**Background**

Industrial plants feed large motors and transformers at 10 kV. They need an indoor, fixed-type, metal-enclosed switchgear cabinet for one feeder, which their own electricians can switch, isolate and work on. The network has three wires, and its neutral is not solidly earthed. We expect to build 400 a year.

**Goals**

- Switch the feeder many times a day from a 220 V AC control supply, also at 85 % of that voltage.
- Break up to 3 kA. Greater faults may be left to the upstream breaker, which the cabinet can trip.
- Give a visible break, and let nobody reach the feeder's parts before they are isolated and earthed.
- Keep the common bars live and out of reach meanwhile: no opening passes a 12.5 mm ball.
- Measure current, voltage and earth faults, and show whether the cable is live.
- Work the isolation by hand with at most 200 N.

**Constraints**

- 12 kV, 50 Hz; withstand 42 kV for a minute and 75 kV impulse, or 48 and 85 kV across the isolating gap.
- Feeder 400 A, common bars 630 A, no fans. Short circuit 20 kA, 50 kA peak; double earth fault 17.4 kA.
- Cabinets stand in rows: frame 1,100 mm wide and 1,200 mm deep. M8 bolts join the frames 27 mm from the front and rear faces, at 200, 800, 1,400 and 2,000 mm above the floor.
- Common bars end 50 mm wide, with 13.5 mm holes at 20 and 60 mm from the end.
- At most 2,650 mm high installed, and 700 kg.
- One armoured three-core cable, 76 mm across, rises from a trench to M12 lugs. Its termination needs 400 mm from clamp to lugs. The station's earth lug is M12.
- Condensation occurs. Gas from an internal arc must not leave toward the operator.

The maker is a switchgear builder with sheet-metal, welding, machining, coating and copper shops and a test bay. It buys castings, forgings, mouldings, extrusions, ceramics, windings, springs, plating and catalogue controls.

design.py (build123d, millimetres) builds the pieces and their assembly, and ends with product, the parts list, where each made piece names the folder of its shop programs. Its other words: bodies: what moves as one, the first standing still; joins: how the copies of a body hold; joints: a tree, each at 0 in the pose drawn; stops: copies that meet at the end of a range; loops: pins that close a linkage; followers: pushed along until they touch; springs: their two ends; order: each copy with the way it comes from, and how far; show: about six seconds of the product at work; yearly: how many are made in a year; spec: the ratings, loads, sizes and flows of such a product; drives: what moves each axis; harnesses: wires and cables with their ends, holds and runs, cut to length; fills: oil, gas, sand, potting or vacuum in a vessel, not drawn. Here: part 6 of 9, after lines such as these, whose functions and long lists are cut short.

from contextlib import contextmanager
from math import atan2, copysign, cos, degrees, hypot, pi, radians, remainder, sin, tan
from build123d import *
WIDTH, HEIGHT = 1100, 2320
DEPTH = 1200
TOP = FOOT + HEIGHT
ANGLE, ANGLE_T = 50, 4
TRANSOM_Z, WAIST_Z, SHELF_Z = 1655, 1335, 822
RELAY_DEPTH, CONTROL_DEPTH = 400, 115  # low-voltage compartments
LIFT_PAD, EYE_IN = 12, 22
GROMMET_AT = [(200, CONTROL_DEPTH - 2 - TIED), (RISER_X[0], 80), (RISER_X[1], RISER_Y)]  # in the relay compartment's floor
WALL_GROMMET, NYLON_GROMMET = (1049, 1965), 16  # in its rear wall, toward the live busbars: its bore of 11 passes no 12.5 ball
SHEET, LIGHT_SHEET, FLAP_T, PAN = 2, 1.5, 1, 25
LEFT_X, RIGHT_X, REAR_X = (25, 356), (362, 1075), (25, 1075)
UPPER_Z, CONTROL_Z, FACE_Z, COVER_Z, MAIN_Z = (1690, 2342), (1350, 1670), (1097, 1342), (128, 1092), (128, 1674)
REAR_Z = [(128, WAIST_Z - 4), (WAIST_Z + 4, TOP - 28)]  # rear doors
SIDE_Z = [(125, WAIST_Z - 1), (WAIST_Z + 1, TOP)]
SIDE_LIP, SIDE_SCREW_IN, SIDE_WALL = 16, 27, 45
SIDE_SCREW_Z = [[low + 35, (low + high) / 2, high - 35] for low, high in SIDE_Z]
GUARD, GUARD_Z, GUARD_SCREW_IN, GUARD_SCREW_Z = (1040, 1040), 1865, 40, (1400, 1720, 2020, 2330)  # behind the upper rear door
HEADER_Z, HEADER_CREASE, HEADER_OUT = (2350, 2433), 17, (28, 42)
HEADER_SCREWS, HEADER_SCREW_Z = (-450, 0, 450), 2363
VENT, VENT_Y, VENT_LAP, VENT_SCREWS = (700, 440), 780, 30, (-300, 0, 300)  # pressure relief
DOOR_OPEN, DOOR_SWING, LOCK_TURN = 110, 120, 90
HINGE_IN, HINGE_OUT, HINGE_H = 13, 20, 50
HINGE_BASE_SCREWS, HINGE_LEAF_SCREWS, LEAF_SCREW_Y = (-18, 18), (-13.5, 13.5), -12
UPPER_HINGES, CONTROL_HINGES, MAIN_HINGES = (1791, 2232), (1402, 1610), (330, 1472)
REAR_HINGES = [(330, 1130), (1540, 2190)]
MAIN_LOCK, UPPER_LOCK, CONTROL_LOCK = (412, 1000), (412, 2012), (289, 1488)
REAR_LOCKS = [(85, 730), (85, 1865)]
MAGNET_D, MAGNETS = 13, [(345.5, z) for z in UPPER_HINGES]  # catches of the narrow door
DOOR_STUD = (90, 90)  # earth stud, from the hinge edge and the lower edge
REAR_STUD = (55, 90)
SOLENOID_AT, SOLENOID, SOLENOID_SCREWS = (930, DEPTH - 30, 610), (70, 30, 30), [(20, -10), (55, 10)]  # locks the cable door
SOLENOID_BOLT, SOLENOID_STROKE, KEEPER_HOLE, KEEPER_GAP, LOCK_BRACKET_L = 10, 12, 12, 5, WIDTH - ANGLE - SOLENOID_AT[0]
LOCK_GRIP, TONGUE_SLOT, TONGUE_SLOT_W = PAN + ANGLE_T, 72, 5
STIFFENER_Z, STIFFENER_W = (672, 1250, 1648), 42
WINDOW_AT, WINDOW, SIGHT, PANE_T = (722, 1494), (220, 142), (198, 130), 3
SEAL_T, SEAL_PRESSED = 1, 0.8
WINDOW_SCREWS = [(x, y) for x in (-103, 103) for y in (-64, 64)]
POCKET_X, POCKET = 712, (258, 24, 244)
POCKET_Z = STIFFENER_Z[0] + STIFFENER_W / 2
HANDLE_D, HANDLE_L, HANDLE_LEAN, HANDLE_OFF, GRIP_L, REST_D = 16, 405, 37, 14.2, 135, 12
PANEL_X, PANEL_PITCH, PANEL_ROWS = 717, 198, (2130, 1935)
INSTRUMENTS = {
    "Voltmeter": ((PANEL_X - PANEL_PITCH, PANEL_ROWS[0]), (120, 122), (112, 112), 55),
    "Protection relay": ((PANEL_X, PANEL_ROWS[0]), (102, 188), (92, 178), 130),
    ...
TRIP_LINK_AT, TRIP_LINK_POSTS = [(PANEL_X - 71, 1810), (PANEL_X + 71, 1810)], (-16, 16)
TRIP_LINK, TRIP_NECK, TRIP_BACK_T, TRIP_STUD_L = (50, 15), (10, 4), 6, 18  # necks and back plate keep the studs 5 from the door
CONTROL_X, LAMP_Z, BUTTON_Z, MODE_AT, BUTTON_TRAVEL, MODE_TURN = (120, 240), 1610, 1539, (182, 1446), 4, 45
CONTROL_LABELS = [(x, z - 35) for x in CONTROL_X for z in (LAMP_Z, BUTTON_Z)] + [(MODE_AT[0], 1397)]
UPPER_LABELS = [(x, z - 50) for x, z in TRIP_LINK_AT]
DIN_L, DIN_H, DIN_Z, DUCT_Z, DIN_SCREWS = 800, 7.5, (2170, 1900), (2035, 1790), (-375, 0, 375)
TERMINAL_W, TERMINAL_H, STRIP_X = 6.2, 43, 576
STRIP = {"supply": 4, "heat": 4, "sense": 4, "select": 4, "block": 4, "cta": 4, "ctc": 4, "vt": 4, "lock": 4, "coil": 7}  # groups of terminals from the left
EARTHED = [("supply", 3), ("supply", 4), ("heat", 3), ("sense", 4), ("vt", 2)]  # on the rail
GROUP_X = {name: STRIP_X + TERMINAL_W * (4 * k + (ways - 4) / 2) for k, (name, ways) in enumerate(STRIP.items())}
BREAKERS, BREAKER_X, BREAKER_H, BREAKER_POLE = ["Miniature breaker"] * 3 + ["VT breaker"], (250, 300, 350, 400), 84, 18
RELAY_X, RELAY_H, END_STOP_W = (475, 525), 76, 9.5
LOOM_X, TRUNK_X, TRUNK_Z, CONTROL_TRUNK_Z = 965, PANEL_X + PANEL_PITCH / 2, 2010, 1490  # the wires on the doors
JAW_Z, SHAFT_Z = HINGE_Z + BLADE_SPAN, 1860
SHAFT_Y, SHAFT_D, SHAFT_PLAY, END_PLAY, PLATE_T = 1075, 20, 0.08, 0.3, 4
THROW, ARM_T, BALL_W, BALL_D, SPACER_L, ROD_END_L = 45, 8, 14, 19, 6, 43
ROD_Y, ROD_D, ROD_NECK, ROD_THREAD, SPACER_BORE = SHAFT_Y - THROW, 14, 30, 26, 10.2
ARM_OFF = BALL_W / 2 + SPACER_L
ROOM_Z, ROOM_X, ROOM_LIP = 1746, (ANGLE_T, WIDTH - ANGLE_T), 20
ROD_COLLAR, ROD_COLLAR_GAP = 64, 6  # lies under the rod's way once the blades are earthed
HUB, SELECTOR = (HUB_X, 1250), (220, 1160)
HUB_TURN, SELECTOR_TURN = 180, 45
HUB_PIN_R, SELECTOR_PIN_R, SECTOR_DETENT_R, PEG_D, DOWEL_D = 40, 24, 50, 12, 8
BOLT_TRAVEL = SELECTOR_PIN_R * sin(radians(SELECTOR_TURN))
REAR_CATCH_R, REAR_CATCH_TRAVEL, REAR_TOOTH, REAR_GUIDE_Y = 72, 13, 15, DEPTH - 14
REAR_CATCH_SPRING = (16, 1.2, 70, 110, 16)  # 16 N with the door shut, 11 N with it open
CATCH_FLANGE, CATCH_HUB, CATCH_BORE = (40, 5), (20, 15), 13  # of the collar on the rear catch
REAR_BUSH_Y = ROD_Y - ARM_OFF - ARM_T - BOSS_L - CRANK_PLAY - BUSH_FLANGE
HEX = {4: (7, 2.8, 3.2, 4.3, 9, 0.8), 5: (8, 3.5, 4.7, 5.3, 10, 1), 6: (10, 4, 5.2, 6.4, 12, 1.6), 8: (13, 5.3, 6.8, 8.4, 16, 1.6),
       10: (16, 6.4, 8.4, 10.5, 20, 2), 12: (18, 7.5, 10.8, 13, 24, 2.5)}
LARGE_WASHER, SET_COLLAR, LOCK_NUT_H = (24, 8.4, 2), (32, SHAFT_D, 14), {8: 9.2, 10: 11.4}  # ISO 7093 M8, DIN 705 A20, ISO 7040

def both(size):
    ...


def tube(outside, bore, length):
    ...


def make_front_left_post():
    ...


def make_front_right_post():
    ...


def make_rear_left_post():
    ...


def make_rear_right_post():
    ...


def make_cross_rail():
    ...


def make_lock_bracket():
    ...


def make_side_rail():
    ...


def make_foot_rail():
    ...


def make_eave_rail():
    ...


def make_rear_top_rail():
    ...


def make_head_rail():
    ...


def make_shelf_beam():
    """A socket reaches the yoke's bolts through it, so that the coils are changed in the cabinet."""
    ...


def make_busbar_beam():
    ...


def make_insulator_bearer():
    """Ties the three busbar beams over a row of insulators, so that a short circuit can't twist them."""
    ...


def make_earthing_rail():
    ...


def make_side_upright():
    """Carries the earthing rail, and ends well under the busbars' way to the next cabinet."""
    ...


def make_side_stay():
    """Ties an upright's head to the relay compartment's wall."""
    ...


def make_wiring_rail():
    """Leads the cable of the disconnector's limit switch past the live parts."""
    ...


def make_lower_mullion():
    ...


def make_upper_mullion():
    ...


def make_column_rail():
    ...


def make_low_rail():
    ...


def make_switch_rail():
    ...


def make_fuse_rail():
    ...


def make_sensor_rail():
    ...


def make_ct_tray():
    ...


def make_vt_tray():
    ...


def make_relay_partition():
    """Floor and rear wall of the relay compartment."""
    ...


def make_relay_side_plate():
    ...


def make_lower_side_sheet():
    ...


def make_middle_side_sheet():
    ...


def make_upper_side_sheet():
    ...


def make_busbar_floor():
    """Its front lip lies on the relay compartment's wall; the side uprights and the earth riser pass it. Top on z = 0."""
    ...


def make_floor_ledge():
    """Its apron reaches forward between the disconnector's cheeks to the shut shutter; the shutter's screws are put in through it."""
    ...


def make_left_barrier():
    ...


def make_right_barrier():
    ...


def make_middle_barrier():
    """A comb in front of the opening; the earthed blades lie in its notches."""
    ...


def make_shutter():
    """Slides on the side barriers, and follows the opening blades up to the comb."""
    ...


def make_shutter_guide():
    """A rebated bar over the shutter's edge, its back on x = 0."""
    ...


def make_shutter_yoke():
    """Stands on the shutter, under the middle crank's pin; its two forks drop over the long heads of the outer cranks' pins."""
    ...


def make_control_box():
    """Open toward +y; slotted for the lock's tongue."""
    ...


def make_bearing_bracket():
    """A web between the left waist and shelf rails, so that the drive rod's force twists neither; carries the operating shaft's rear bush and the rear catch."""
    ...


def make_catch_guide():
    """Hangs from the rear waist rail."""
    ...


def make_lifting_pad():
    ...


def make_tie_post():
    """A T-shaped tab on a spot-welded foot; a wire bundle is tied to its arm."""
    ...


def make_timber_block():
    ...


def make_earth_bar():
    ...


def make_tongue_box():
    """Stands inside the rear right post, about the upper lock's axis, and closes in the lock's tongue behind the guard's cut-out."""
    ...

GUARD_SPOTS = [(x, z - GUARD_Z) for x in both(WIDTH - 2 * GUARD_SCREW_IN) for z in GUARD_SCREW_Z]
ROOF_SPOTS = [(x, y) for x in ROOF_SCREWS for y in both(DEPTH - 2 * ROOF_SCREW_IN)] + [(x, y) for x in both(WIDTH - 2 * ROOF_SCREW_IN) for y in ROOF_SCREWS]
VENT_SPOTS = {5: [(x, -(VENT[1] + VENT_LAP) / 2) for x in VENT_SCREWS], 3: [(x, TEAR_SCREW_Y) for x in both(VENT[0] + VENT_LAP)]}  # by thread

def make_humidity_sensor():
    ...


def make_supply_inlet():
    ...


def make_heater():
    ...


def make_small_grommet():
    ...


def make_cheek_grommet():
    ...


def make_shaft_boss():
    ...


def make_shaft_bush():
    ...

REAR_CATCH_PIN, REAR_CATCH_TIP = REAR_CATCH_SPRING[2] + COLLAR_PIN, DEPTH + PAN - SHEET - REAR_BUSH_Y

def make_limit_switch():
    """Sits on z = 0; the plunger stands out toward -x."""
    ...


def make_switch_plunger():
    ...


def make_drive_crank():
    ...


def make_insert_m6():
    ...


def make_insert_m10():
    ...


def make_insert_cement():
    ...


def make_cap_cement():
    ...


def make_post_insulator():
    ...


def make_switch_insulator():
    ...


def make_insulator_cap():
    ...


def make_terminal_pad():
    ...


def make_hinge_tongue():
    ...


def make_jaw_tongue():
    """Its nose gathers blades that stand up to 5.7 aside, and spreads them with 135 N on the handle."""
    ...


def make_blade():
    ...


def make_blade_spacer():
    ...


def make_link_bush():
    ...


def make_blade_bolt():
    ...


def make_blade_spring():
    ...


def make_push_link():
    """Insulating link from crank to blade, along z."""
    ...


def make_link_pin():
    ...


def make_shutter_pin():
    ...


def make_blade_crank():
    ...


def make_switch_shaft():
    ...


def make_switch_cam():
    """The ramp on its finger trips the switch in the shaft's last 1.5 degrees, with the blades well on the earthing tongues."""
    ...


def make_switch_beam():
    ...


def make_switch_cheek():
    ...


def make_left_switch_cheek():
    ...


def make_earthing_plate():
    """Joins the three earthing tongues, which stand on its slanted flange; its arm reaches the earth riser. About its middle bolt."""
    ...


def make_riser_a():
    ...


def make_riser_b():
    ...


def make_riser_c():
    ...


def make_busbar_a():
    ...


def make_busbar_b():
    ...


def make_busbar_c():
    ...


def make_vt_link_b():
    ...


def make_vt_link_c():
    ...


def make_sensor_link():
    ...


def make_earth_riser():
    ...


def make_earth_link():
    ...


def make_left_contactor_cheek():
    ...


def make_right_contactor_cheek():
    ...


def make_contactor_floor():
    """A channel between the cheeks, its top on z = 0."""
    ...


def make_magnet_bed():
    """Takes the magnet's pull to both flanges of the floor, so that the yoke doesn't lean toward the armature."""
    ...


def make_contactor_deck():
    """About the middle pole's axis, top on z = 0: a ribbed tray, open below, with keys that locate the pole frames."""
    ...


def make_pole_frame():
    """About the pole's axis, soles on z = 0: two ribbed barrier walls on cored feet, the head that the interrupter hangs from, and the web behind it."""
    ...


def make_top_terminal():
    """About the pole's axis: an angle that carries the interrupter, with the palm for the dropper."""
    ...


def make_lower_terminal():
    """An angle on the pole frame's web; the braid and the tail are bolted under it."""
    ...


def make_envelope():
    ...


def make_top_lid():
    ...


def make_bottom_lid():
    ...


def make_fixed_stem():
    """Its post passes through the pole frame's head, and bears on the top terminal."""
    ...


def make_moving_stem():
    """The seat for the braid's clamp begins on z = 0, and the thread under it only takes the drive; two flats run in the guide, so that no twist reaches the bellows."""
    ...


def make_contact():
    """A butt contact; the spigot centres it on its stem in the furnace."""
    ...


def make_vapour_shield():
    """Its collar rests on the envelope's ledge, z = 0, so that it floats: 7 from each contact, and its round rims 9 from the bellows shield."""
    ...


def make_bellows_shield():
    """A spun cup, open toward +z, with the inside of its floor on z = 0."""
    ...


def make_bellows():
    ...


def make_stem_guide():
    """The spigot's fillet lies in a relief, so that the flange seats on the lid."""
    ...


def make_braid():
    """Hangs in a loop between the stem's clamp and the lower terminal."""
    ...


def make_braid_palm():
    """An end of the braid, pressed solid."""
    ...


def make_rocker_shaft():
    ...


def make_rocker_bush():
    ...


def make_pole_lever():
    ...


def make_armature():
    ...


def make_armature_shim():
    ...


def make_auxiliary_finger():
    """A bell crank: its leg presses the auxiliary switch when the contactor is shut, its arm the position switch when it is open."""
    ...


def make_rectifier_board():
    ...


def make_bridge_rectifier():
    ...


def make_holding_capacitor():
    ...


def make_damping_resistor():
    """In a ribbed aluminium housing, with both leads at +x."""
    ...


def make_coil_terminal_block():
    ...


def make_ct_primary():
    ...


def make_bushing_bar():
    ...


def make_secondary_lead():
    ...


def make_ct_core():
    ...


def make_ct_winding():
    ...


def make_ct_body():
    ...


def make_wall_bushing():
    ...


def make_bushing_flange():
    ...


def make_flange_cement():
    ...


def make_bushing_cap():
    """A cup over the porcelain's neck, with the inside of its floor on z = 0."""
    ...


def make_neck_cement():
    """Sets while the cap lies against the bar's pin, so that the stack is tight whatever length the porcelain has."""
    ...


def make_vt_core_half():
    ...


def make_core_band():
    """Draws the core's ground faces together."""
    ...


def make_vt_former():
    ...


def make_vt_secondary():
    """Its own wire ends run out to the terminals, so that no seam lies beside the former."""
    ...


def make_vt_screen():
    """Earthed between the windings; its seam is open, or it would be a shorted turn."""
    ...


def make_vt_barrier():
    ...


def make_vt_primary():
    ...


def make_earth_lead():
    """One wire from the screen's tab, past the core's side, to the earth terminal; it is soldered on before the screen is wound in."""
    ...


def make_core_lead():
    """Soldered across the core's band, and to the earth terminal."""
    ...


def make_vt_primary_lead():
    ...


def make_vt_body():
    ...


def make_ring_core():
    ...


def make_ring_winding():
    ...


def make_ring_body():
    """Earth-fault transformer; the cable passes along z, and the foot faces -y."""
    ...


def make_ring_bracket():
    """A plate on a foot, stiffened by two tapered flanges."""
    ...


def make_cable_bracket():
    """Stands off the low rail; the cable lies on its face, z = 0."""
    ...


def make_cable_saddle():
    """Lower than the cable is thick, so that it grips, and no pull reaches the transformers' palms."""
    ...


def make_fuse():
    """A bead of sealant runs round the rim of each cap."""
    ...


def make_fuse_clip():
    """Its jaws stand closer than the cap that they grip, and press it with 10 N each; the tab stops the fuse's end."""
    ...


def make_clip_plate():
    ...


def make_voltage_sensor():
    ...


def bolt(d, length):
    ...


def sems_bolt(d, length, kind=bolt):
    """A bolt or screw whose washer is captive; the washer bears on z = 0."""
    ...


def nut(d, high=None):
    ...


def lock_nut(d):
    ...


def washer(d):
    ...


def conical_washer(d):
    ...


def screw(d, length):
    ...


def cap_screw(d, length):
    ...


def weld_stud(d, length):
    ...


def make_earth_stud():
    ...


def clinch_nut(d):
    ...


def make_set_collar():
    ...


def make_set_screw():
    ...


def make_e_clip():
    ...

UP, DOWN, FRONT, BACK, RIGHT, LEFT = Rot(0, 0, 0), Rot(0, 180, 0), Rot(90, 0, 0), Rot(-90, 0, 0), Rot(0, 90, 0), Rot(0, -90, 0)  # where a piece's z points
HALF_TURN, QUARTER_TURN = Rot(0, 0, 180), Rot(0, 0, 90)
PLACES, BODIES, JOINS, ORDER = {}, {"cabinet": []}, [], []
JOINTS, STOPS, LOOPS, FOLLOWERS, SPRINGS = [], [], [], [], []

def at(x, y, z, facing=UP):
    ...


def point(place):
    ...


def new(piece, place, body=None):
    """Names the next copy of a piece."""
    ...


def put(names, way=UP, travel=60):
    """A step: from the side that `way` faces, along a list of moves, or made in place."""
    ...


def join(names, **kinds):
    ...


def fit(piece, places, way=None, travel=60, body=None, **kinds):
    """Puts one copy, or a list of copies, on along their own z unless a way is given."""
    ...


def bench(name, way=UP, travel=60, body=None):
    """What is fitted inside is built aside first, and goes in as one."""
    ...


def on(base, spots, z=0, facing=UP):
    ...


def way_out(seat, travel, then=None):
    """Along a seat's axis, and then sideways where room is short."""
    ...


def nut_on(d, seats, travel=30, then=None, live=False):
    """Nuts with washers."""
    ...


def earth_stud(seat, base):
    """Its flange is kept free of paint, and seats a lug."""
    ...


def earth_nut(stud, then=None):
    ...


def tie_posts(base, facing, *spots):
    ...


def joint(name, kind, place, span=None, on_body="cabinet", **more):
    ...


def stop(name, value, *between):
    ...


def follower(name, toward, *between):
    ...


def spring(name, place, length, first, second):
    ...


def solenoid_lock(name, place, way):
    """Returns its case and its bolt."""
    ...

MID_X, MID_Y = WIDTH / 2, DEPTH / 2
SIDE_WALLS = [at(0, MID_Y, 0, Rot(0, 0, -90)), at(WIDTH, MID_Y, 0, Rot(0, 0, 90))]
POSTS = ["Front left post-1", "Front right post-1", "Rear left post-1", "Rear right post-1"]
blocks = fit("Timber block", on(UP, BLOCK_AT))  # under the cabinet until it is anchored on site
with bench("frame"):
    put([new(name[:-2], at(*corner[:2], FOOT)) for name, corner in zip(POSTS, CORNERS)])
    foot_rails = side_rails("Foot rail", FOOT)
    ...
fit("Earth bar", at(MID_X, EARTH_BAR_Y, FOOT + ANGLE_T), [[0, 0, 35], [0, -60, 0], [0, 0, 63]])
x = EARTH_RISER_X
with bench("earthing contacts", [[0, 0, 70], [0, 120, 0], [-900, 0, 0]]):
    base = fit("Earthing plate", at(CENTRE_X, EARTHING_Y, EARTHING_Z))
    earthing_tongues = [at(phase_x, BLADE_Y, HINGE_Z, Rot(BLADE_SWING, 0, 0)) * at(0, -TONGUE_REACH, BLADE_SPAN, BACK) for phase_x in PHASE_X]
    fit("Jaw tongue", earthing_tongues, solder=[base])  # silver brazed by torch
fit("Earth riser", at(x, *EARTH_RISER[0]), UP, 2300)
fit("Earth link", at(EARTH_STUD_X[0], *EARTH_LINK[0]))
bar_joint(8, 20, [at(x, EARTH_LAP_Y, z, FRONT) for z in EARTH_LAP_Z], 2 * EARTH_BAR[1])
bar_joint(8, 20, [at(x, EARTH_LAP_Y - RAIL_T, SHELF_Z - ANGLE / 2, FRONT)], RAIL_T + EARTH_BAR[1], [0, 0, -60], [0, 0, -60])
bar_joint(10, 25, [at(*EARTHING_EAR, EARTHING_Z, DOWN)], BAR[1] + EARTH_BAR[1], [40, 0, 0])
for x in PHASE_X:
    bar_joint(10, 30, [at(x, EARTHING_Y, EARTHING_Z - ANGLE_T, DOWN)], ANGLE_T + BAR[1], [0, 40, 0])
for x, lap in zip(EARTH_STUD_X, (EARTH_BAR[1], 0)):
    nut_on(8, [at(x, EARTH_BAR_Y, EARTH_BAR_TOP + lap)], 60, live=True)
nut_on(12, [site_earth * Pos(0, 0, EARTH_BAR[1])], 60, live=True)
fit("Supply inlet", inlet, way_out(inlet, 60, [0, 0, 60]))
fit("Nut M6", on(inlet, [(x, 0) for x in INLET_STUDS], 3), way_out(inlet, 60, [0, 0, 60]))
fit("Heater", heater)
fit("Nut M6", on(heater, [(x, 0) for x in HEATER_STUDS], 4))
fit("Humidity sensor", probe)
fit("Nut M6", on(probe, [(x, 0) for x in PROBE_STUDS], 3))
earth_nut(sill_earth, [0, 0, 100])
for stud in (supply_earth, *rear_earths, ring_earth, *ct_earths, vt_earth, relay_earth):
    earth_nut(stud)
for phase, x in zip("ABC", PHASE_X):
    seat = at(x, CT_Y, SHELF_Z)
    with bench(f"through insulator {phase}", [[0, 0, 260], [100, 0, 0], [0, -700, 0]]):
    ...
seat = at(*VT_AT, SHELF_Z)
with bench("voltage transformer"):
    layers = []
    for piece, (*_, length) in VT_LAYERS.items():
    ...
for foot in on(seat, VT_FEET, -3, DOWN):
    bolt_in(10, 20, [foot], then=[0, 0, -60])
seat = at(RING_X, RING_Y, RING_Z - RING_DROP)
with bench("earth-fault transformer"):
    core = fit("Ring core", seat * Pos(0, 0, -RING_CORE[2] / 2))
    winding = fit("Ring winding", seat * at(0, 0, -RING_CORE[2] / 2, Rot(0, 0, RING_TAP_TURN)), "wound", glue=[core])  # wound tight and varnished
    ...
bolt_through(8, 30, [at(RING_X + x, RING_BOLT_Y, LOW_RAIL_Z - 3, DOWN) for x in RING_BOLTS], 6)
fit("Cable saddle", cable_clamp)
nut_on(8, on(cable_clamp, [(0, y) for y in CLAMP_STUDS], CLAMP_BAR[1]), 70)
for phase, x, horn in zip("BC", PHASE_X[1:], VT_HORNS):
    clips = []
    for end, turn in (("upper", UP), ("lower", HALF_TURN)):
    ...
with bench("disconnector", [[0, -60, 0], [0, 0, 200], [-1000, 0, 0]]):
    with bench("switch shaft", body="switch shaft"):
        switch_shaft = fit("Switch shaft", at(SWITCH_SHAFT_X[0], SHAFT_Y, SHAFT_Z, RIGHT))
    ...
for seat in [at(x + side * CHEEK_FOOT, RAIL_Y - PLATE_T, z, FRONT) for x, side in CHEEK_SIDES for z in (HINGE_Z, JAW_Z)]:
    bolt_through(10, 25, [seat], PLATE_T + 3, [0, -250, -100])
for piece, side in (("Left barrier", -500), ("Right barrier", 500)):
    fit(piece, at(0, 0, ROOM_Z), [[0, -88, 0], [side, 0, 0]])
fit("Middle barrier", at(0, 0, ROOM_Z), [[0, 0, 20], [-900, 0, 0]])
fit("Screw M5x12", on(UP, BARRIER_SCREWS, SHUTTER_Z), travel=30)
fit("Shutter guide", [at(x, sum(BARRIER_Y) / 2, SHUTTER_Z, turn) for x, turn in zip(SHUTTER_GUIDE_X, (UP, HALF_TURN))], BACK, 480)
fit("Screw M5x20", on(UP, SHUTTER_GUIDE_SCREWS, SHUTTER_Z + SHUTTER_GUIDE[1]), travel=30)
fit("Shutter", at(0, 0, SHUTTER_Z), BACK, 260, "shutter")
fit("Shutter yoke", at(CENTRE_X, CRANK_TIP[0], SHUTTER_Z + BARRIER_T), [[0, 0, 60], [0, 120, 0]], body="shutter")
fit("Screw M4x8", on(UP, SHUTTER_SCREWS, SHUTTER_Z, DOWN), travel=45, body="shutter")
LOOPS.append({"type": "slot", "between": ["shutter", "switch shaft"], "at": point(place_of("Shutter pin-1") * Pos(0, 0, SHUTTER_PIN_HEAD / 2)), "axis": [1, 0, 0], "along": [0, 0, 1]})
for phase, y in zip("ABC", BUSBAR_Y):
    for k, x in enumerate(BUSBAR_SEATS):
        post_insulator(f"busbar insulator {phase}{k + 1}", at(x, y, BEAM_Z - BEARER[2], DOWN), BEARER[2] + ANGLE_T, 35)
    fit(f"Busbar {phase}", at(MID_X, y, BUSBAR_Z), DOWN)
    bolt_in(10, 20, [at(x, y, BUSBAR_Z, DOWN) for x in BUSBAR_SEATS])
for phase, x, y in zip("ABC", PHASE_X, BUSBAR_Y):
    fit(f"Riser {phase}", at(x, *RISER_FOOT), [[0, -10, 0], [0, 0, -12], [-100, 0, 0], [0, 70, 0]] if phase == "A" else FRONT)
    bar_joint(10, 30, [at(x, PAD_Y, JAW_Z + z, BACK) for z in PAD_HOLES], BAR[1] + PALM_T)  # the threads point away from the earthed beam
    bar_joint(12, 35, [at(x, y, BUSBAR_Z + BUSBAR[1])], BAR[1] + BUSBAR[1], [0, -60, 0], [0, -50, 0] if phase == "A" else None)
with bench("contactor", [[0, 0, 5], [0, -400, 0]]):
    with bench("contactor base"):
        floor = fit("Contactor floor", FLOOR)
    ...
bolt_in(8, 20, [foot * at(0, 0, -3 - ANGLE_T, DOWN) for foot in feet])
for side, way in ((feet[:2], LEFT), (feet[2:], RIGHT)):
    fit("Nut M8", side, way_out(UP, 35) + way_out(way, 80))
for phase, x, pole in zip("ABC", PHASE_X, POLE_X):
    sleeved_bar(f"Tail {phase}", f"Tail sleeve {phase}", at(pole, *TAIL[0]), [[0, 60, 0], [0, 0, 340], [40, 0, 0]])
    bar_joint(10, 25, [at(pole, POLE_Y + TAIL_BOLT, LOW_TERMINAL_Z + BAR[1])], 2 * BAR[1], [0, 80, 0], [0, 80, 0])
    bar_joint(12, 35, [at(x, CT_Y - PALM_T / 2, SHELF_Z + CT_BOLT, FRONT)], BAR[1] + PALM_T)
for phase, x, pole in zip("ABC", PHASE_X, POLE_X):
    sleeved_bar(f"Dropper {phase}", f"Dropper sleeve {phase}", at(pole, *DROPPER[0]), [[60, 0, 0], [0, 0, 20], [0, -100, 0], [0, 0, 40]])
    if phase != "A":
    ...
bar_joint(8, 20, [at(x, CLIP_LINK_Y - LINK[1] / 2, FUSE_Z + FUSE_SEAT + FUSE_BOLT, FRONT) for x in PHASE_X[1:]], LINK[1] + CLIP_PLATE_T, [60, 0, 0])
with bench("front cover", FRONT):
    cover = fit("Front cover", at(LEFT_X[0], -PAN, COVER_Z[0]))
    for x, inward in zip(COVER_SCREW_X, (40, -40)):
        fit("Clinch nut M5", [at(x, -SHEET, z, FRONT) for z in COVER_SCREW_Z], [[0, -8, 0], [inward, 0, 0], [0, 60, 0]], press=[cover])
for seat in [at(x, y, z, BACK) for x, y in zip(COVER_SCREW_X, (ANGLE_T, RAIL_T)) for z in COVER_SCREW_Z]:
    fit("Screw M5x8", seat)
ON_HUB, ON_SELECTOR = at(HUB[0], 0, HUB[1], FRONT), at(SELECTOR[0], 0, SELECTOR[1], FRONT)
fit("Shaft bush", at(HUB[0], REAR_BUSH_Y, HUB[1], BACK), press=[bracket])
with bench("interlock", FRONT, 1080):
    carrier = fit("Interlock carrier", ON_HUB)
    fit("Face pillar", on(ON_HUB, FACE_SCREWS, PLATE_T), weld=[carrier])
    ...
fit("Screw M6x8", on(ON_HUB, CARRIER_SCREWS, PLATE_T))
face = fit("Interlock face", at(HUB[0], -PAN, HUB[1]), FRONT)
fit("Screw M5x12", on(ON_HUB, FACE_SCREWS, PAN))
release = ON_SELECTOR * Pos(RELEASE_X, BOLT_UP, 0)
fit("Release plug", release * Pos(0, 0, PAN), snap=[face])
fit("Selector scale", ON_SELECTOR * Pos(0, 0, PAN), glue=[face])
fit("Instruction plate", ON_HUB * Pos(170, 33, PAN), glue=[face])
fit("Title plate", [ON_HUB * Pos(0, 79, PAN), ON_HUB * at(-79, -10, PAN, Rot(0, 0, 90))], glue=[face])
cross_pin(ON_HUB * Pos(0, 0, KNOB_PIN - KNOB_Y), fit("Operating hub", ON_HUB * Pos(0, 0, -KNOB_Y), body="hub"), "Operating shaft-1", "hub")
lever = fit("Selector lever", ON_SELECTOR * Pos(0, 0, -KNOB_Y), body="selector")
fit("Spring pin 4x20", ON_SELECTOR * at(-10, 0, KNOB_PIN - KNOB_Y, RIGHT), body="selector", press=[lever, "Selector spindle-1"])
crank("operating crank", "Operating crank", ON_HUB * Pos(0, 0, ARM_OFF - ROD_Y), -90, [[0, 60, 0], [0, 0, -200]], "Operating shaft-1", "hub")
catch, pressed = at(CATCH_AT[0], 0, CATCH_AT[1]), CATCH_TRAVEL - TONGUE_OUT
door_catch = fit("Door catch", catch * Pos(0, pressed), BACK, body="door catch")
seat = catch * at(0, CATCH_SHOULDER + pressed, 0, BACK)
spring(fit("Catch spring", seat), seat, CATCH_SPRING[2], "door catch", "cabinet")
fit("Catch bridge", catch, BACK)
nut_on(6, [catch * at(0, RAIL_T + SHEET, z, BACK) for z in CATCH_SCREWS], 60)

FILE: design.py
follower("door catch", -1, door_catch, "Main door-1", "Bolt tongue-1")
BALLS = {"hub": at(HUB[0], ROD_Y, HUB[1] - THROW), "switch shaft": at(HUB[0], ROD_Y, SHAFT_Z - THROW, Rot(0, 0, 90) * DOWN)}
UNDER_FUSE_RAIL = {"hub": [0, 0, -200]}  # the way of the lower ball's spacer and bolt from the rear
for body, ball in BALLS.items():
    seat = ball * at(0, -ARM_OFF, 0, BACK)
    fit("Ball spacer", seat, way_out(seat, 30, UNDER_FUSE_RAIL.get(body)), body=body)
with bench("drive rod", [[0, 1, 0], [0, 0, -360], [140, 0, 0], [0, -320, 0], [690, 0, 0]], body="drive rod"):
    rod = fit("Drive rod", BALLS["hub"] * Pos(0, 0, ROD_END_L - 15))
    fit("Rod collar", at(HUB[0], ROD_Y, ROOM_Z - ROD_COLLAR_GAP - SHEET - 2 * THROW), travel=150, weld=[rod])
    for body, ball in BALLS.items():
        fit("Thin nut M10", ball * Pos(0, 0, ROD_END_L), ball * DOWN)
        put([new("Rod end", ball), new("Rod end ball", ball, body)], ball * DOWN)
for body, ball in BALLS.items():
    seat = ball * at(0, BALL_W / 2, 0, BACK)
    fit("Bolt M10x40", seat, way_out(seat, 45, UNDER_FUSE_RAIL.get(body)), body=body)
    seat = ball * at(0, -ARM_OFF - ARM_T, 0, FRONT)
    fit("Lock nut M10", seat, way_out(seat, 14, [0, -80, 0]), body=body)
joint("hub", "hinge", ON_HUB, [0, HUB_TURN], holds_by=["Detent ball-1", "Hub disc-1"])
# Work, isolate, service. Work is reached with the hub at either end and the door shut, service with the blades earthed; the open main door holds it in service.
# It leaves none of the three unless the selector lock is drawn: the contactor stands right open, and the cable is dead
joint("selector", "hinge", ON_SELECTOR, [-SELECTOR_TURN, SELECTOR_TURN], holds_by=["Detent ball-2", "Selector sector-1"],
      after={"hub": HUB_TURN, "selector lock": SOLENOID_STROKE, "main door": -DOOR_OPEN})
joint("door bolt", "slide", release * at(0, 0, 1.5 * PLATE_T, RIGHT), [-BOLT_TRAVEL, BOLT_TRAVEL])
joint("drive rod", "ball", BALLS["hub"], on_body="hub")
for body, ends in (("hub", (0, HUB_TURN)), ("selector", both(2 * SELECTOR_TURN))):
    for end in ends:
        stop(body, end, stop_pins[body], carrier)
for end in both(2 * BOLT_TRAVEL):
    stop("door bolt", end, slider, guides[0])
LOOPS.append({"type": "ball", "between": ["drive rod", "switch shaft"], "at": point(BALLS["switch shaft"]), "axis": [1, 0, 0]})
LOOPS.append({"type": "slot", "between": ["door bolt", "selector"], "at": point(ON_SELECTOR * Pos(0, SELECTOR_PIN_R, 1.5 * PLATE_T)), "axis": [0, 1, 0], "along": [0, 0, 1]})

# Relay compartment
for piece, levels, t in (("DIN rail", DIN_Z, 1), ("Wire duct", DUCT_Z, 1.5)):
    for z in levels:
        seat = at(MID_X, RELAY_DEPTH, z, FRONT)
        fit(piece, seat)
        fit("Screw M5x6", on(seat, [(x, 0) for x in DIN_SCREWS], t))
on_rails = [(piece, x, 0) for piece, x in zip(BREAKERS, BREAKER_X)] + [("Auxiliary relay", x, 0) for x in RELAY_X]
on_rails += [("Earth terminal" if (name, pin) in EARTHED else "Terminal", GROUP_X[name] + (pin - (ways + 1) / 2) * TERMINAL_W, 1)
             for name, ways in STRIP.items() for pin in range(1, ways + 1)]
on_rails += [("End stop", GROUP_X[name] + side * (STRIP[name] * TERMINAL_W + END_STOP_W) / 2, 1) for name, side in (("supply", -1), ("coil", 1))]
devices = [fit(piece, at(x, RELAY_DEPTH - DIN_H, DIN_Z[row], FRONT), snap=[f"DIN rail-{row + 1}"]) for piece, x, row in on_rails]
GROUP_ON = dict(zip(STRIP, devices[len(BREAKER_X + RELAY_X) + 1::4]))
fit("Grommet", on(UP, GROMMET_AT, TRANSOM_Z + ANGLE), snap=[partition])
fit("Nylon grommet", on(FRONT, [WALL_GROMMET], -RELAY_DEPTH - SHEET), [[0, -60, 0], [-40, 0, 0], [0, -500, 0]], snap=[partition])  # past the front post
fit("Grommet", at(*GROMMET_AT[0], TRANSOM_Z, DOWN), snap=["Control box-1"])

magnets = fit("Magnet catch", on(FRONT, MAGNETS))


# Doors
DOOR_EARTH = {}


@contextmanager
def hung_door(piece, xs, zs, hinges, right, jamb, lock=None, wall=UP, opened=0, earth=DOOR_STUD, way=None, **more):
    """Builds a door with its hinges and lock, yields its face for what else it carries, and hangs it."""
    name, latch = piece.lower(), piece.lower().replace("door", "lock")
    pivot = at(WIDTH - HINGE_IN if right else HINGE_IN, -HINGE_OUT, 0)
    pose = wall * pivot * Rot(0, 0, opened) * pivot.inverse()
    front, hand = pose * at(0, -PAN, 0, FRONT), UP if right else DOWN
    knuckles = [pivot * at(0, 0, z, hand) for z in hinges]
    bases = fit("Hinge base", [wall * knuckle for knuckle in knuckles], wall * FRONT)
    for knuckle in knuckles:
        screws = [wall * knuckle * at(0, HINGE_OUT + ANGLE_T, z, BACK) for z in HINGE_BASE_SCREWS]
        out, aside = (150, 500) if zs == CONTROL_Z else (80, 500) if zs in REAR_Z else (15, 80)
        fit("Screw M5x12", screws, way_out(screws[0], out) + way_out(wall * hand * LEFT, aside))
    with bench(name, way or wall * FRONT, 200, name):
        leaf = fit(piece, pose * at(xs[0], -PAN, zs[0]))
        stud = front * at(xs[1] - earth[0] if right else xs[0] + earth[0], zs[0] + earth[1], -SHEET, DOWN)
        DOOR_EARTH[name] = earth_stud(stud, leaf)
        yield leaf, front
        earth_nut(DOOR_EARTH[name])
        flaps = fit("Hinge leaf", [pose * knuckle for knuckle in knuckles], pose * hand * RIGHT)
        for knuckle in knuckles:
            fit("Screw M5x6", [pose * knuckle * at(HINGE_IN - LEFT_X[0] - SHEET, HINGE_OUT + LEAF_SCREW_Y, z, LEFT) for z in HINGE_LEAF_SCREWS], travel=20)
        if lock:
            housing = front * at(*lock, 0, UP if right else HALF_TURN)
            barrel = housing * Rot(0, 0, -LOCK_TURN)
            parts = [new("Lock core", barrel, latch), new("Lock housing", housing)]
            put(parts, housing)
            fit("Ring nut", housing * at(0, 0, -SHEET, DOWN))
            fit("Lock tongue", barrel * Pos(0, 0, -LOCK_GRIP), barrel * DOWN, 20, latch)
            fit("Screw M6x8", barrel * at(0, 0, -LOCK_GRIP - 3, DOWN), travel=20, body=latch)
    for knuckle, base in zip(knuckles, bases):
        fit("Hinge pin", at(*point(wall * knuckle)) * Pos(0, 0, HINGE_H / 2), press=[base])
    joint(name, "hinge", wall * knuckles[0], [-opened, DOOR_SWING - opened], **{"holds_by": "hand", **more})
    stop(name, -opened, leaf, jamb)
    stop(name, DOOR_SWING - opened, flaps[0], bases[0])
    if lock:
        joint(latch, "hinge", housing, [0, LOCK_TURN], name, holds_by=parts)
        for end in (0, LOCK_TURN):
            stop(latch, end, *parts)


with hung_door("Instrument door", RIGHT_X, UPPER_Z, UPPER_HINGES, True, upper_mullion, UPPER_LOCK) as (leaf, front):
    panel_ties = tie_posts(leaf, BACK, (LOOM_X, SHEET - PAN, TRUNK_Z + 12), (PANEL_X - 40, SHEET - PAN, TRUNK_Z + 4))
    panel_ties += tie_posts(leaf, BACK * QUARTER_TURN, (TRUNK_X + 5, SHEET - PAN, PANEL_ROWS[1] - 40))
    fronts = {"Voltmeter": "Voltmeter dial", "Protection relay": "Relay display", "Power meter": "Meter display"}
    for piece, (centre, *_, deep) in INSTRUMENTS.items():
        put([new(name, front * Pos(*centre)) for name in (piece, fronts.get(piece)) if name], front, deep + 20)
        join([f"{piece}-1"], snap=[leaf], glue=[f"{fronts[piece]}-1"] if piece in fronts else [])  # dials and displays come fixed in their instruments
    fit("Trip link", on(front, TRIP_LINK_AT))
    fit("Trip link back", on(front, TRIP_LINK_AT, -SHEET, DOWN))
    studs = on(front, [(x, z + dz) for x, z in TRIP_LINK_AT for dz in TRIP_LINK_POSTS], -SHEET - TRIP_BACK_T, DOWN)
    fit("Nut M4", studs)
    trip_lugs = [stud * Pos(0, 0, HEX[4][2]) for stud in studs]
    nut_on(4, trip_lugs)  # the second nuts clamp the lugs
    fit("Label", on(front, UPPER_LABELS), glue=[leaf])

with hung_door("Relay door", LEFT_X, UPPER_Z, UPPER_HINGES, False, upper_mullion, holds_by=[magnets[0], "Relay door-1"]):
    pass

with hung_door("Control door", LEFT_X, CONTROL_Z, CONTROL_HINGES, False, lower_mullion, CONTROL_LOCK) as (leaf, front):
    control_ties = tie_posts(leaf, BACK, (CONTROL_X[0], SHEET - PAN, CONTROL_TRUNK_Z + 6))
    for x, lamp, button in zip(CONTROL_X, ("Red lamp", "Green lamp"), ("Start button", "Stop button")):
        fit(lamp, front * Pos(x, LAMP_Z))
        seat = front * Pos(x, BUTTON_Z)
        parts = [new(f"{button} cap", seat, button.lower()), new(button, seat)]
        put(parts, front)
        joint(button.lower(), "slide", seat * DOWN, [0, BUTTON_TRAVEL], "control door")
        for end in (0, BUTTON_TRAVEL):
            stop(button.lower(), end, *parts)
    parts = [new("Mode knob", front * Pos(*MODE_AT), "mode switch"), new("Mode switch", front * Pos(*MODE_AT))]
    put(parts, front, 70)
    joint("mode switch", "hinge", front * Pos(*MODE_AT), [-MODE_TURN, MODE_TURN], "control door", holds_by=parts)
    fit("Ring nut", on(front, [(x, z) for x in CONTROL_X for z in (LAMP_Z, BUTTON_Z)] + [MODE_AT], -SHEET, DOWN), travel=70)
    fit("Label", on(front, CONTROL_LABELS), glue=[leaf])

with hung_door("Main door", RIGHT_X, MAIN_Z, MAIN_HINGES, True, lower_mullion, MAIN_LOCK, opened=DOOR_OPEN,
               after={"hub": HUB_TURN, "selector lock": SOLENOID_STROKE, "selector": SELECTOR_TURN}) as (leaf, front):
    inside = front * at(0, 0, -SHEET, BACK)
    fit("Door stiffener", [inside * Pos(sum(RIGHT_X) / 2, 0, z) for z in STIFFENER_Z], inside * BACK, weld=[leaf])
    handle = inside * at(POCKET_X + POCKET[0] / 2 - 8.5, HANDLE_OFF, POCKET_Z + LIGHT_SHEET + (HANDLE_D / 2 - 1) * sin(radians(HANDLE_LEAN)), Rot(0, -HANDLE_LEAN, 0))
    peg = fit("Handle rest", handle * at(-(HANDLE_D + REST_D) / 2, -HANDLE_OFF, 215, BACK), weld=[leaf])  # the handle leans on it
    pocket = fit("Handle pocket", inside * Pos(POCKET_X, 0, POCKET_Z), inside * BACK, weld=[leaf])
    window = front * at(*WINDOW_AT, -SHEET, DOWN)
    fit("Screw M4x12", on(window, WINDOW_SCREWS, -SHEET, DOWN))
    fit("Window seal", window)
    fit("Window pane", window * Pos(0, 0, SEAL_PRESSED))
    fit("Window frame", window * Pos(0, 0, SEAL_PRESSED + PANE_T))
    fit("Nut M4", on(window, WINDOW_SCREWS, SEAL_PRESSED + PANE_T + SHEET))
with bench("handle", way_out(handle, 238) + way_out(inside * BACK, 60), body="main door"):
    bar = fit("Handle bar", handle, rests=[pocket, peg])
    fit("Handle grip", handle * Pos(0, 0, HANDLE_L + 8 - GRIP_L), travel=GRIP_L, press=[bar])

# Rear doors, header, side covers and roof
REAR = at(WIDTH, DEPTH, 0, HALF_TURN)
with hung_door("Lower rear door", REAR_X, REAR_Z[0], REAR_HINGES[0], True, POSTS[3], REAR_LOCKS[0], REAR, earth=REAR_STUD,
               way=[[0, 60, 0], [20, 0, 0], [0, 200, 0]], after={"hub": HUB_TURN, "solenoid": SOLENOID_STROKE}) as (leaf, front):
    fit("Door keeper", at(*SOLENOID_AT) * Pos(-KEEPER_GAP, 0, -SOLENOID[2] / 2), FRONT, weld=[leaf])
    catch = at(HUB[0] + REAR_CATCH_R, REAR_BUSH_Y, HUB[1])
    fit("Door hook", catch, FRONT, weld=[leaf])
seat = catch * BACK
spring(fit("Rear catch spring", seat, UP), seat, REAR_CATCH_SPRING[2], "cabinet", "rear catch")
collar = fit("Catch collar", seat * Pos(0, 0, REAR_CATCH_SPRING[2]), UP, body="rear catch")
rear_catch = fit("Rear catch", catch, [[0, -260, 0], [100, 0, 0], [0, 0, 240], [0, 550, 0]], body="rear catch")
fit("Spring pin 4x20", catch * Pos(0, REAR_CATCH_PIN, -CATCH_HUB[0] / 2), body="rear catch", press=[rear_catch, collar])
joint("rear catch", "slide", seat, [0, REAR_CATCH_TRAVEL])
stop("rear catch", REAR_CATCH_TRAVEL, rear_catch, bracket)
follower("rear catch", 1, rear_catch, "Lower rear door-1")
guard = at(MID_X, DEPTH + LIGHT_SHEET, GUARD_Z, FRONT)
fit("Busbar guard", guard, BACK)
fit("Screw M5x8", on(guard, GUARD_SPOTS, 0, DOWN))
with hung_door("Upper rear door", REAR_X, REAR_Z[1], REAR_HINGES[1], True, POSTS[3], REAR_LOCKS[1], REAR, earth=REAR_STUD):
    pass
cable_lock = solenoid_lock("solenoid", at(*SOLENOID_AT), [[15, 0, 0], [0, 0, -60]])
for k, z in enumerate(DUCT_Z):
    fit("Duct cover", at(MID_X, RELAY_DEPTH, z, FRONT), snap=[f"Wire duct-{k + 1}"])
with bench("header", FRONT):
    header = fit("Header", at(MID_X, 0, HEADER_Z[0]))
    fit("Clinch nut M5", [at(MID_X + x, -SHEET, HEADER_SCREW_Z, FRONT) for x in HEADER_SCREWS], [[0, -8, 0], [0, 0, 30], [0, 60, 0]], press=[header])
    for x, way in zip(both(WIDTH - SHEET), (LEFT, RIGHT)):
        fit("Header end", at(MID_X + x, 0, HEADER_Z[0]), way, weld=[header])
fit("Screw M5x8", [at(MID_X + x, ANGLE_T, HEADER_SCREW_Z, BACK) for x in HEADER_SCREWS])
for wall in SIDE_WALLS:
    for piece, (low, _), levels in zip(("Lower side cover", "Upper side cover"), SIDE_Z, SIDE_SCREW_Z):
        fit(piece, wall * Pos(0, -PAN, low), wall * FRONT)
        fit("Screw M6x10", [wall * at(x, -SHEET, z, FRONT) for x in both(DEPTH - 2 * SIDE_SCREW_IN) for z in levels])
with bench("roof"):
    roof = fit("Roof", at(MID_X, MID_Y, TOP))
    for d, spots in VENT_SPOTS.items():
        fit(f"Clinch nut M{d}", on(at(MID_X, VENT_Y, TOP), spots, 0, DOWN), press=[roof])
fit("Screw M6x10", on(at(MID_X, MID_Y, TOP), ROOF_SPOTS, SHEET))
fit("Relief flap", at(MID_X, VENT_Y, TOP + SHEET))
fit("Screw M5x8", on(at(MID_X, VENT_Y, TOP + SHEET), VENT_SPOTS[5], FLAP_T))
fit("Nylon screw M3x8", on(at(MID_X, VENT_Y, TOP + SHEET), VENT_SPOTS[3], FLAP_T))
fit("Eye bolt", [at(*point(pad * Pos(EYE_IN, EYE_IN, LIFT_PAD)), Rot(0, 0, turn)) for pad, turn in zip(pads, (80, 55, 80, 55))])


def copies(piece, shape):
    return [place * shape for place in PLACES[piece]]


if __name__ == "__main__":
    assembly = Compound(children=[
        *copies("Timber block", make_timber_block()),  # Timber block
        *copies("Front left post", make_front_left_post()),  # Front left post
        *copies("Front right post", make_front_right_post()),  # Front right post
        *copies("Rear left post", make_rear_left_post()),  # Rear left post
        *copies("Rear right post", make_rear_right_post()),  # Rear right post
        *copies("Foot rail", make_foot_rail()),  # Foot rail
        *copies("Cross rail", make_cross_rail()),  # Cross rail
        *copies("Weld stud M8x25", weld_stud(8, 25)),  # Weld stud M8x25
        *copies("Weld stud M12x30", weld_stud(12, 30)),  # Weld stud M12x30
        *copies("Weld stud M6x20", weld_stud(6, 20)),  # Weld stud M6x20
        *copies("Low rail", make_low_rail()),  # Low rail
        *copies("Cable bracket", make_cable_bracket()),  # Cable bracket
        *copies("Earth stud", make_earth_stud()),  # Earth stud
        *copies("Tie post", make_tie_post()),  # Tie post
        *copies("Side rail", make_side_rail()),  # Side rail
        *copies("Shelf beam", make_shelf_beam()),  # Shelf beam
        *copies("Weld stud M6x12", weld_stud(6, 12)),  # Weld stud M6x12
        *copies("CT tray", make_ct_tray()),  # CT tray
        *copies("VT tray", make_vt_tray()),  # VT tray
        *copies("Sensor rail", make_sensor_rail()),  # Sensor rail
        *copies("Fuse rail", make_fuse_rail()),  # Fuse rail
        *copies("Switch rail", make_switch_rail()),  # Switch rail
        *copies("Lock bracket", make_lock_bracket()),  # Lock bracket
        *copies("Tongue box", make_tongue_box()),  # Tongue box
        *copies("Bearing bracket", make_bearing_bracket()),  # Bearing bracket
        *copies("Catch guide", make_catch_guide()),  # Catch guide
        *copies("Lower mullion", make_lower_mullion()),  # Lower mullion
        *copies("Column rail", make_column_rail()),  # Column rail
        *copies("Control box", make_control_box()),  # Control box
        *copies("Relay partition", make_relay_partition()),  # Relay partition
        *copies("Clinch nut M5", clinch_nut(5)),  # Clinch nut M5
        *copies("Relay side plate", make_relay_side_plate()),  # Relay side plate
        *copies("Head rail", make_head_rail()),  # Head rail
        *copies("Upper mullion", make_upper_mullion()),  # Upper mullion
        *copies("Side upright", make_side_upright()),  # Side upright
        *copies("Busbar floor", make_busbar_floor()),  # Busbar floor
        *copies("Floor ledge", make_floor_ledge()),  # Floor ledge
        *copies("Lower side sheet", make_lower_side_sheet()),  # Lower side sheet
        *copies("Middle side sheet", make_middle_side_sheet()),  # Middle side sheet
        *copies("Upper side sheet", make_upper_side_sheet()),  # Upper side sheet
        *copies("Side stay", make_side_stay()),  # Side stay
        *copies("Wiring rail", make_wiring_rail()),  # Wiring rail
        *copies("Earthing rail", make_earthing_rail()),  # Earthing rail
        *copies("Rear top rail", make_rear_top_rail()),  # Rear top rail
        *copies("Eave rail", make_eave_rail()),  # Eave rail
        *copies("Busbar beam", make_busbar_beam()),  # Busbar beam
        *copies("Insulator bearer", make_insulator_bearer()),  # Insulator bearer
        *copies("Lifting pad", make_lifting_pad()),  # Lifting pad
        *copies("Earth bar", make_earth_bar()),  # Earth bar
        *copies("Earth link", make_earth_link()),  # Earth link
        *copies("Earthing plate", make_earthing_plate()),  # Earthing plate
        *copies("Jaw tongue", make_jaw_tongue()),  # Jaw tongue
        *copies("Earth riser", make_earth_riser()),  # Earth riser
        *copies("Sems bolt M8x20", sems_bolt(8, 20)),  # Sems bolt M8x20
        *copies("Conical washer M8", conical_washer(8)),  # Conical washer M8
        *copies("Nut M8", nut(8)),  # Nut M8
        *copies("Sems bolt M10x30", sems_bolt(10, 30)),  # Sems bolt M10x30
        *copies("Conical washer M10", conical_washer(10)),  # Conical washer M10
        *copies("Nut M10", nut(10)),  # Nut M10
        *copies("Washer M8", washer(8)),  # Washer M8
        *copies("Supply inlet", make_supply_inlet()),  # Supply inlet
        *copies("Heater", make_heater()),  # Heater
        *copies("Nut M6", nut(6)),  # Nut M6
        *copies("Humidity sensor", make_humidity_sensor()),  # Humidity sensor
        *copies("Washer M6", washer(6)),  # Washer M6
        *copies("CT core", make_ct_core()),  # CT core
        *copies("CT winding", make_ct_winding()),  # CT winding
        *copies("Secondary lead", make_secondary_lead()),  # Secondary lead
        *copies("CT primary", make_ct_primary()),  # CT primary
        *copies("Insert M10", make_insert_m10()),  # Insert M10
        *copies("Insert M6", make_insert_m6()),  # Insert M6
        *copies("CT body", make_ct_body()),  # CT body
        *copies("Screw M6x8", screw(6, 8)),  # Screw M6x8
        *copies("Sems bolt M10x20", sems_bolt(10, 20)),  # Sems bolt M10x20
        *copies("Voltage sensor", make_voltage_sensor()),  # Voltage sensor
        *copies("Screw M5x8", screw(5, 8)),  # Screw M5x8
        *copies("Sensor link", make_sensor_link()),  # Sensor link
        *copies("Bolt M10x20", bolt(10, 20)),  # Bolt M10x20
        *copies("Sems bolt M12x35", sems_bolt(12, 35)),  # Sems bolt M12x35
        *copies("Conical washer M12", conical_washer(12)),  # Conical washer M12
        *copies("Nut M12", nut(12)),  # Nut M12
        *copies("Wall bushing", make_wall_bushing()),  # Wall bushing
        *copies("Bushing flange", make_bushing_flange()),  # Bushing flange
        *copies("Flange cement", make_flange_cement()),  # Flange cement
        *copies("Bushing bar", make_bushing_bar()),  # Bushing bar
        *copies("Bushing cap", make_bushing_cap()),  # Bushing cap
        *copies("Neck cement", make_neck_cement()),  # Neck cement
        *copies("Spring pin 6x36", tube(6, 0, 36)),  # Spring pin 6x36
        *copies("VT former", make_vt_former()),  # VT former
        *copies("VT secondary", make_vt_secondary()),  # VT secondary
        *copies("VT screen", make_vt_screen()),  # VT screen
        *copies("VT barrier", make_vt_barrier()),  # VT barrier
        *copies("VT primary", make_vt_primary()),  # VT primary
        *copies("VT core half", make_vt_core_half()),  # VT core half
        *copies("Core band", make_core_band()),  # Core band
        *copies("VT primary lead", make_vt_primary_lead()),  # VT primary lead
        *copies("Earth lead", make_earth_lead()),  # Earth lead
        *copies("Core lead", make_core_lead()),  # Core lead
        *copies("VT body", make_vt_body()),  # VT body
        *copies("Ring core", make_ring_core()),  # Ring core
        *copies("Ring winding", make_ring_winding()),  # Ring winding
        *copies("Ring body", make_ring_body()),  # Ring body
        *copies("Ring bracket", make_ring_bracket()),  # Ring bracket
        *copies("Sems bolt M6x12", sems_bolt(6, 12)),  # Sems bolt M6x12
        *copies("Sems bolt M8x30", sems_bolt(8, 30)),  # Sems bolt M8x30
        *copies("Cable saddle", make_cable_saddle()),  # Cable saddle
        *copies("Post insulator", make_post_insulator()),  # Post insulator
        *copies("Insert cement", make_insert_cement()),  # Insert cement
        *copies("Clip plate", make_clip_plate()),  # Clip plate
        *copies("Fuse clip", make_fuse_clip()),  # Fuse clip
        *copies("VT link B", make_vt_link_b()),  # VT link B
        *copies("Fuse", make_fuse()),  # Fuse
        *copies("VT link C", make_vt_link_c()),  # VT link C
        *copies("Switch shaft", make_switch_shaft()),  # Switch shaft
        *copies("Blade crank", make_blade_crank()),  # Blade crank
        *copies("Switch cheek", make_switch_cheek()),  # Switch cheek
        *copies("Left switch cheek", make_left_switch_cheek()),  # Left switch cheek
        *copies("Set collar", make_set_collar()),  # Set collar
        *copies("Set screw M6x8", make_set_screw()),  # Set screw M6x8
        *copies("Shaft bush", make_shaft_bush()),  # Shaft bush
        *copies("Switch beam", make_switch_beam()),  # Switch beam
        *copies("Drive crank", make_drive_crank()),  # Drive crank
        *copies("Shaft boss", make_shaft_boss()),  # Shaft boss
        *copies("Switch cam", make_switch_cam()),  # Switch cam
        *copies("Limit switch", make_limit_switch()),  # Limit switch
        *copies("Switch plunger", make_switch_plunger()),  # Switch plunger
        *copies("Screw M4x20", screw(4, 20)),  # Screw M4x20
        *copies("Switch insulator", make_switch_insulator()),  # Switch insulator
        *copies("Cap cement", make_cap_cement()),  # Cap cement
        *copies("Insulator cap", make_insulator_cap()),  # Insulator cap
        *copies("Terminal pad", make_terminal_pad()),  # Terminal pad
        *copies("Hinge tongue", make_hinge_tongue()),  # Hinge tongue
        *copies("Cap screw M8x16", cap_screw(8, 16)),  # Cap screw M8x16

        *copies("Link bush", make_link_bush()),  # Link bush
        *copies("Push link", make_push_link()),  # Push link
        *copies("Link pin", make_link_pin()),  # Link pin
        *copies("Shutter pin", make_shutter_pin()),  # Shutter pin
        *copies("E-clip", make_e_clip()),  # E-clip
        *copies("Blade", make_blade()),  # Blade
        *copies("Blade spacer", make_blade_spacer()),  # Blade spacer
        *copies("Blade spring", make_blade_spring()),  # Blade spring
        *copies("Blade bolt", make_blade_bolt()),  # Blade bolt
        *copies("Lock nut M8", lock_nut(8)),  # Lock nut M8
        *copies("Sems bolt M10x25", sems_bolt(10, 25)),  # Sems bolt M10x25
        *copies("Washer M10", washer(10)),  # Washer M10
        *copies("Left barrier", make_left_barrier()),  # Left barrier
        *copies("Middle barrier", make_middle_barrier()),  # Middle barrier
        *copies("Shutter guide", make_shutter_guide()),  # Shutter guide
        *copies("Screw M5x20", screw(5, 20)),  # Screw M5x20
        *copies("Shutter", make_shutter()),  # Shutter
        *copies("Shutter yoke", make_shutter_yoke()),  # Shutter yoke
        *copies("Screw M4x8", screw(4, 8)),  # Screw M4x8
        *copies("Right barrier", make_right_barrier()),  # Right barrier
        *copies("Sems bolt M10x35", sems_bolt(10, 35)),  # Sems bolt M10x35
        *copies("Busbar A", make_busbar_a()),  # Busbar A
        *copies("Busbar B", make_busbar_b()),  # Busbar B
        *copies("Busbar C", make_busbar_c()),  # Busbar C
        *copies("Riser A", make_riser_a()),  # Riser A
        *copies("Riser B", make_riser_b()),  # Riser B
        *copies("Riser C", make_riser_c()),  # Riser C
        *copies("Contactor floor", make_contactor_floor()),  # Contactor floor
        *copies("Magnet bed", make_magnet_bed()),  # Magnet bed
        *copies("Left contactor cheek", make_left_contactor_cheek()),  # Left contactor cheek
        *copies("Right contactor cheek", make_right_contactor_cheek()),  # Right contactor cheek
        *copies("Small grommet", make_small_grommet()),  # Small grommet
        *copies("Cheek grommet", make_cheek_grommet()),  # Cheek grommet
        *copies("Rocker shaft", make_rocker_shaft()),  # Rocker shaft
        *copies("Rocker bush", make_rocker_bush()),  # Rocker bush
        *copies("Pole lever", make_pole_lever()),  # Pole lever
        *copies("Sems bolt M6x20", sems_bolt(6, 20)),  # Sems bolt M6x20
        *copies("Armature", make_armature()),  # Armature
        *copies("Armature shim", make_armature_shim()),  # Armature shim
        *copies("Bolt M8x25", bolt(8, 25)),  # Bolt M8x25
        *copies("Large washer M8", tube(*LARGE_WASHER)),  # Large washer M8
        *copies("Bolt M8x20", bolt(8, 20)),  # Bolt M8x20
        *copies("Auxiliary finger", make_auxiliary_finger()),  # Auxiliary finger
        *copies("Screw M4x25", screw(4, 25)),  # Screw M4x25
        *copies("Washer M4", washer(4)),  # Washer M4
        *copies("Board spacer", tube(8, 4.2, 6)),  # Board spacer
        *copies("Rectifier board", make_rectifier_board()),  # Rectifier board
        *copies("Bridge rectifier", make_bridge_rectifier()),  # Bridge rectifier
        *copies("Screw M4x12", screw(4, 12)),  # Screw M4x12
        *copies("Holding capacitor", make_holding_capacitor()),  # Holding capacitor
        *copies("Damping resistor", make_damping_resistor()),  # Damping resistor
        *copies("Coil terminal block", make_coil_terminal_block()),  # Coil terminal block
        *copies("Contactor deck", make_contactor_deck()),  # Contactor deck
        *copies("Pole frame", make_pole_frame()),  # Pole frame
        *copies("Top terminal", make_top_terminal()),  # Top terminal
        *copies("Cap screw M6x12", cap_screw(6, 12)),  # Cap screw M6x12
        *copies("Lower terminal", make_lower_terminal()),  # Lower terminal
        *copies("Bottom lid", make_bottom_lid()),  # Bottom lid
        *copies("Bellows", make_bellows()),  # Bellows
        *copies("Bellows shield", make_bellows_shield()),  # Bellows shield
        *copies("Moving stem", make_moving_stem()),  # Moving stem
        *copies("Contact", make_contact()),  # Contact
        *copies("Envelope", make_envelope()),  # Envelope
        *copies("Top lid", make_top_lid()),  # Top lid
        *copies("Fixed stem", make_fixed_stem()),  # Fixed stem
        *copies("Vapour shield", make_vapour_shield()),  # Vapour shield
        *copies("Bolt M10x30", bolt(10, 30)),  # Bolt M10x30
        *copies("Stem guide", make_stem_guide()),  # Stem guide
        *copies("Braid", make_braid()),  # Braid
        *copies("Braid palm", make_braid_palm()),  # Braid palm
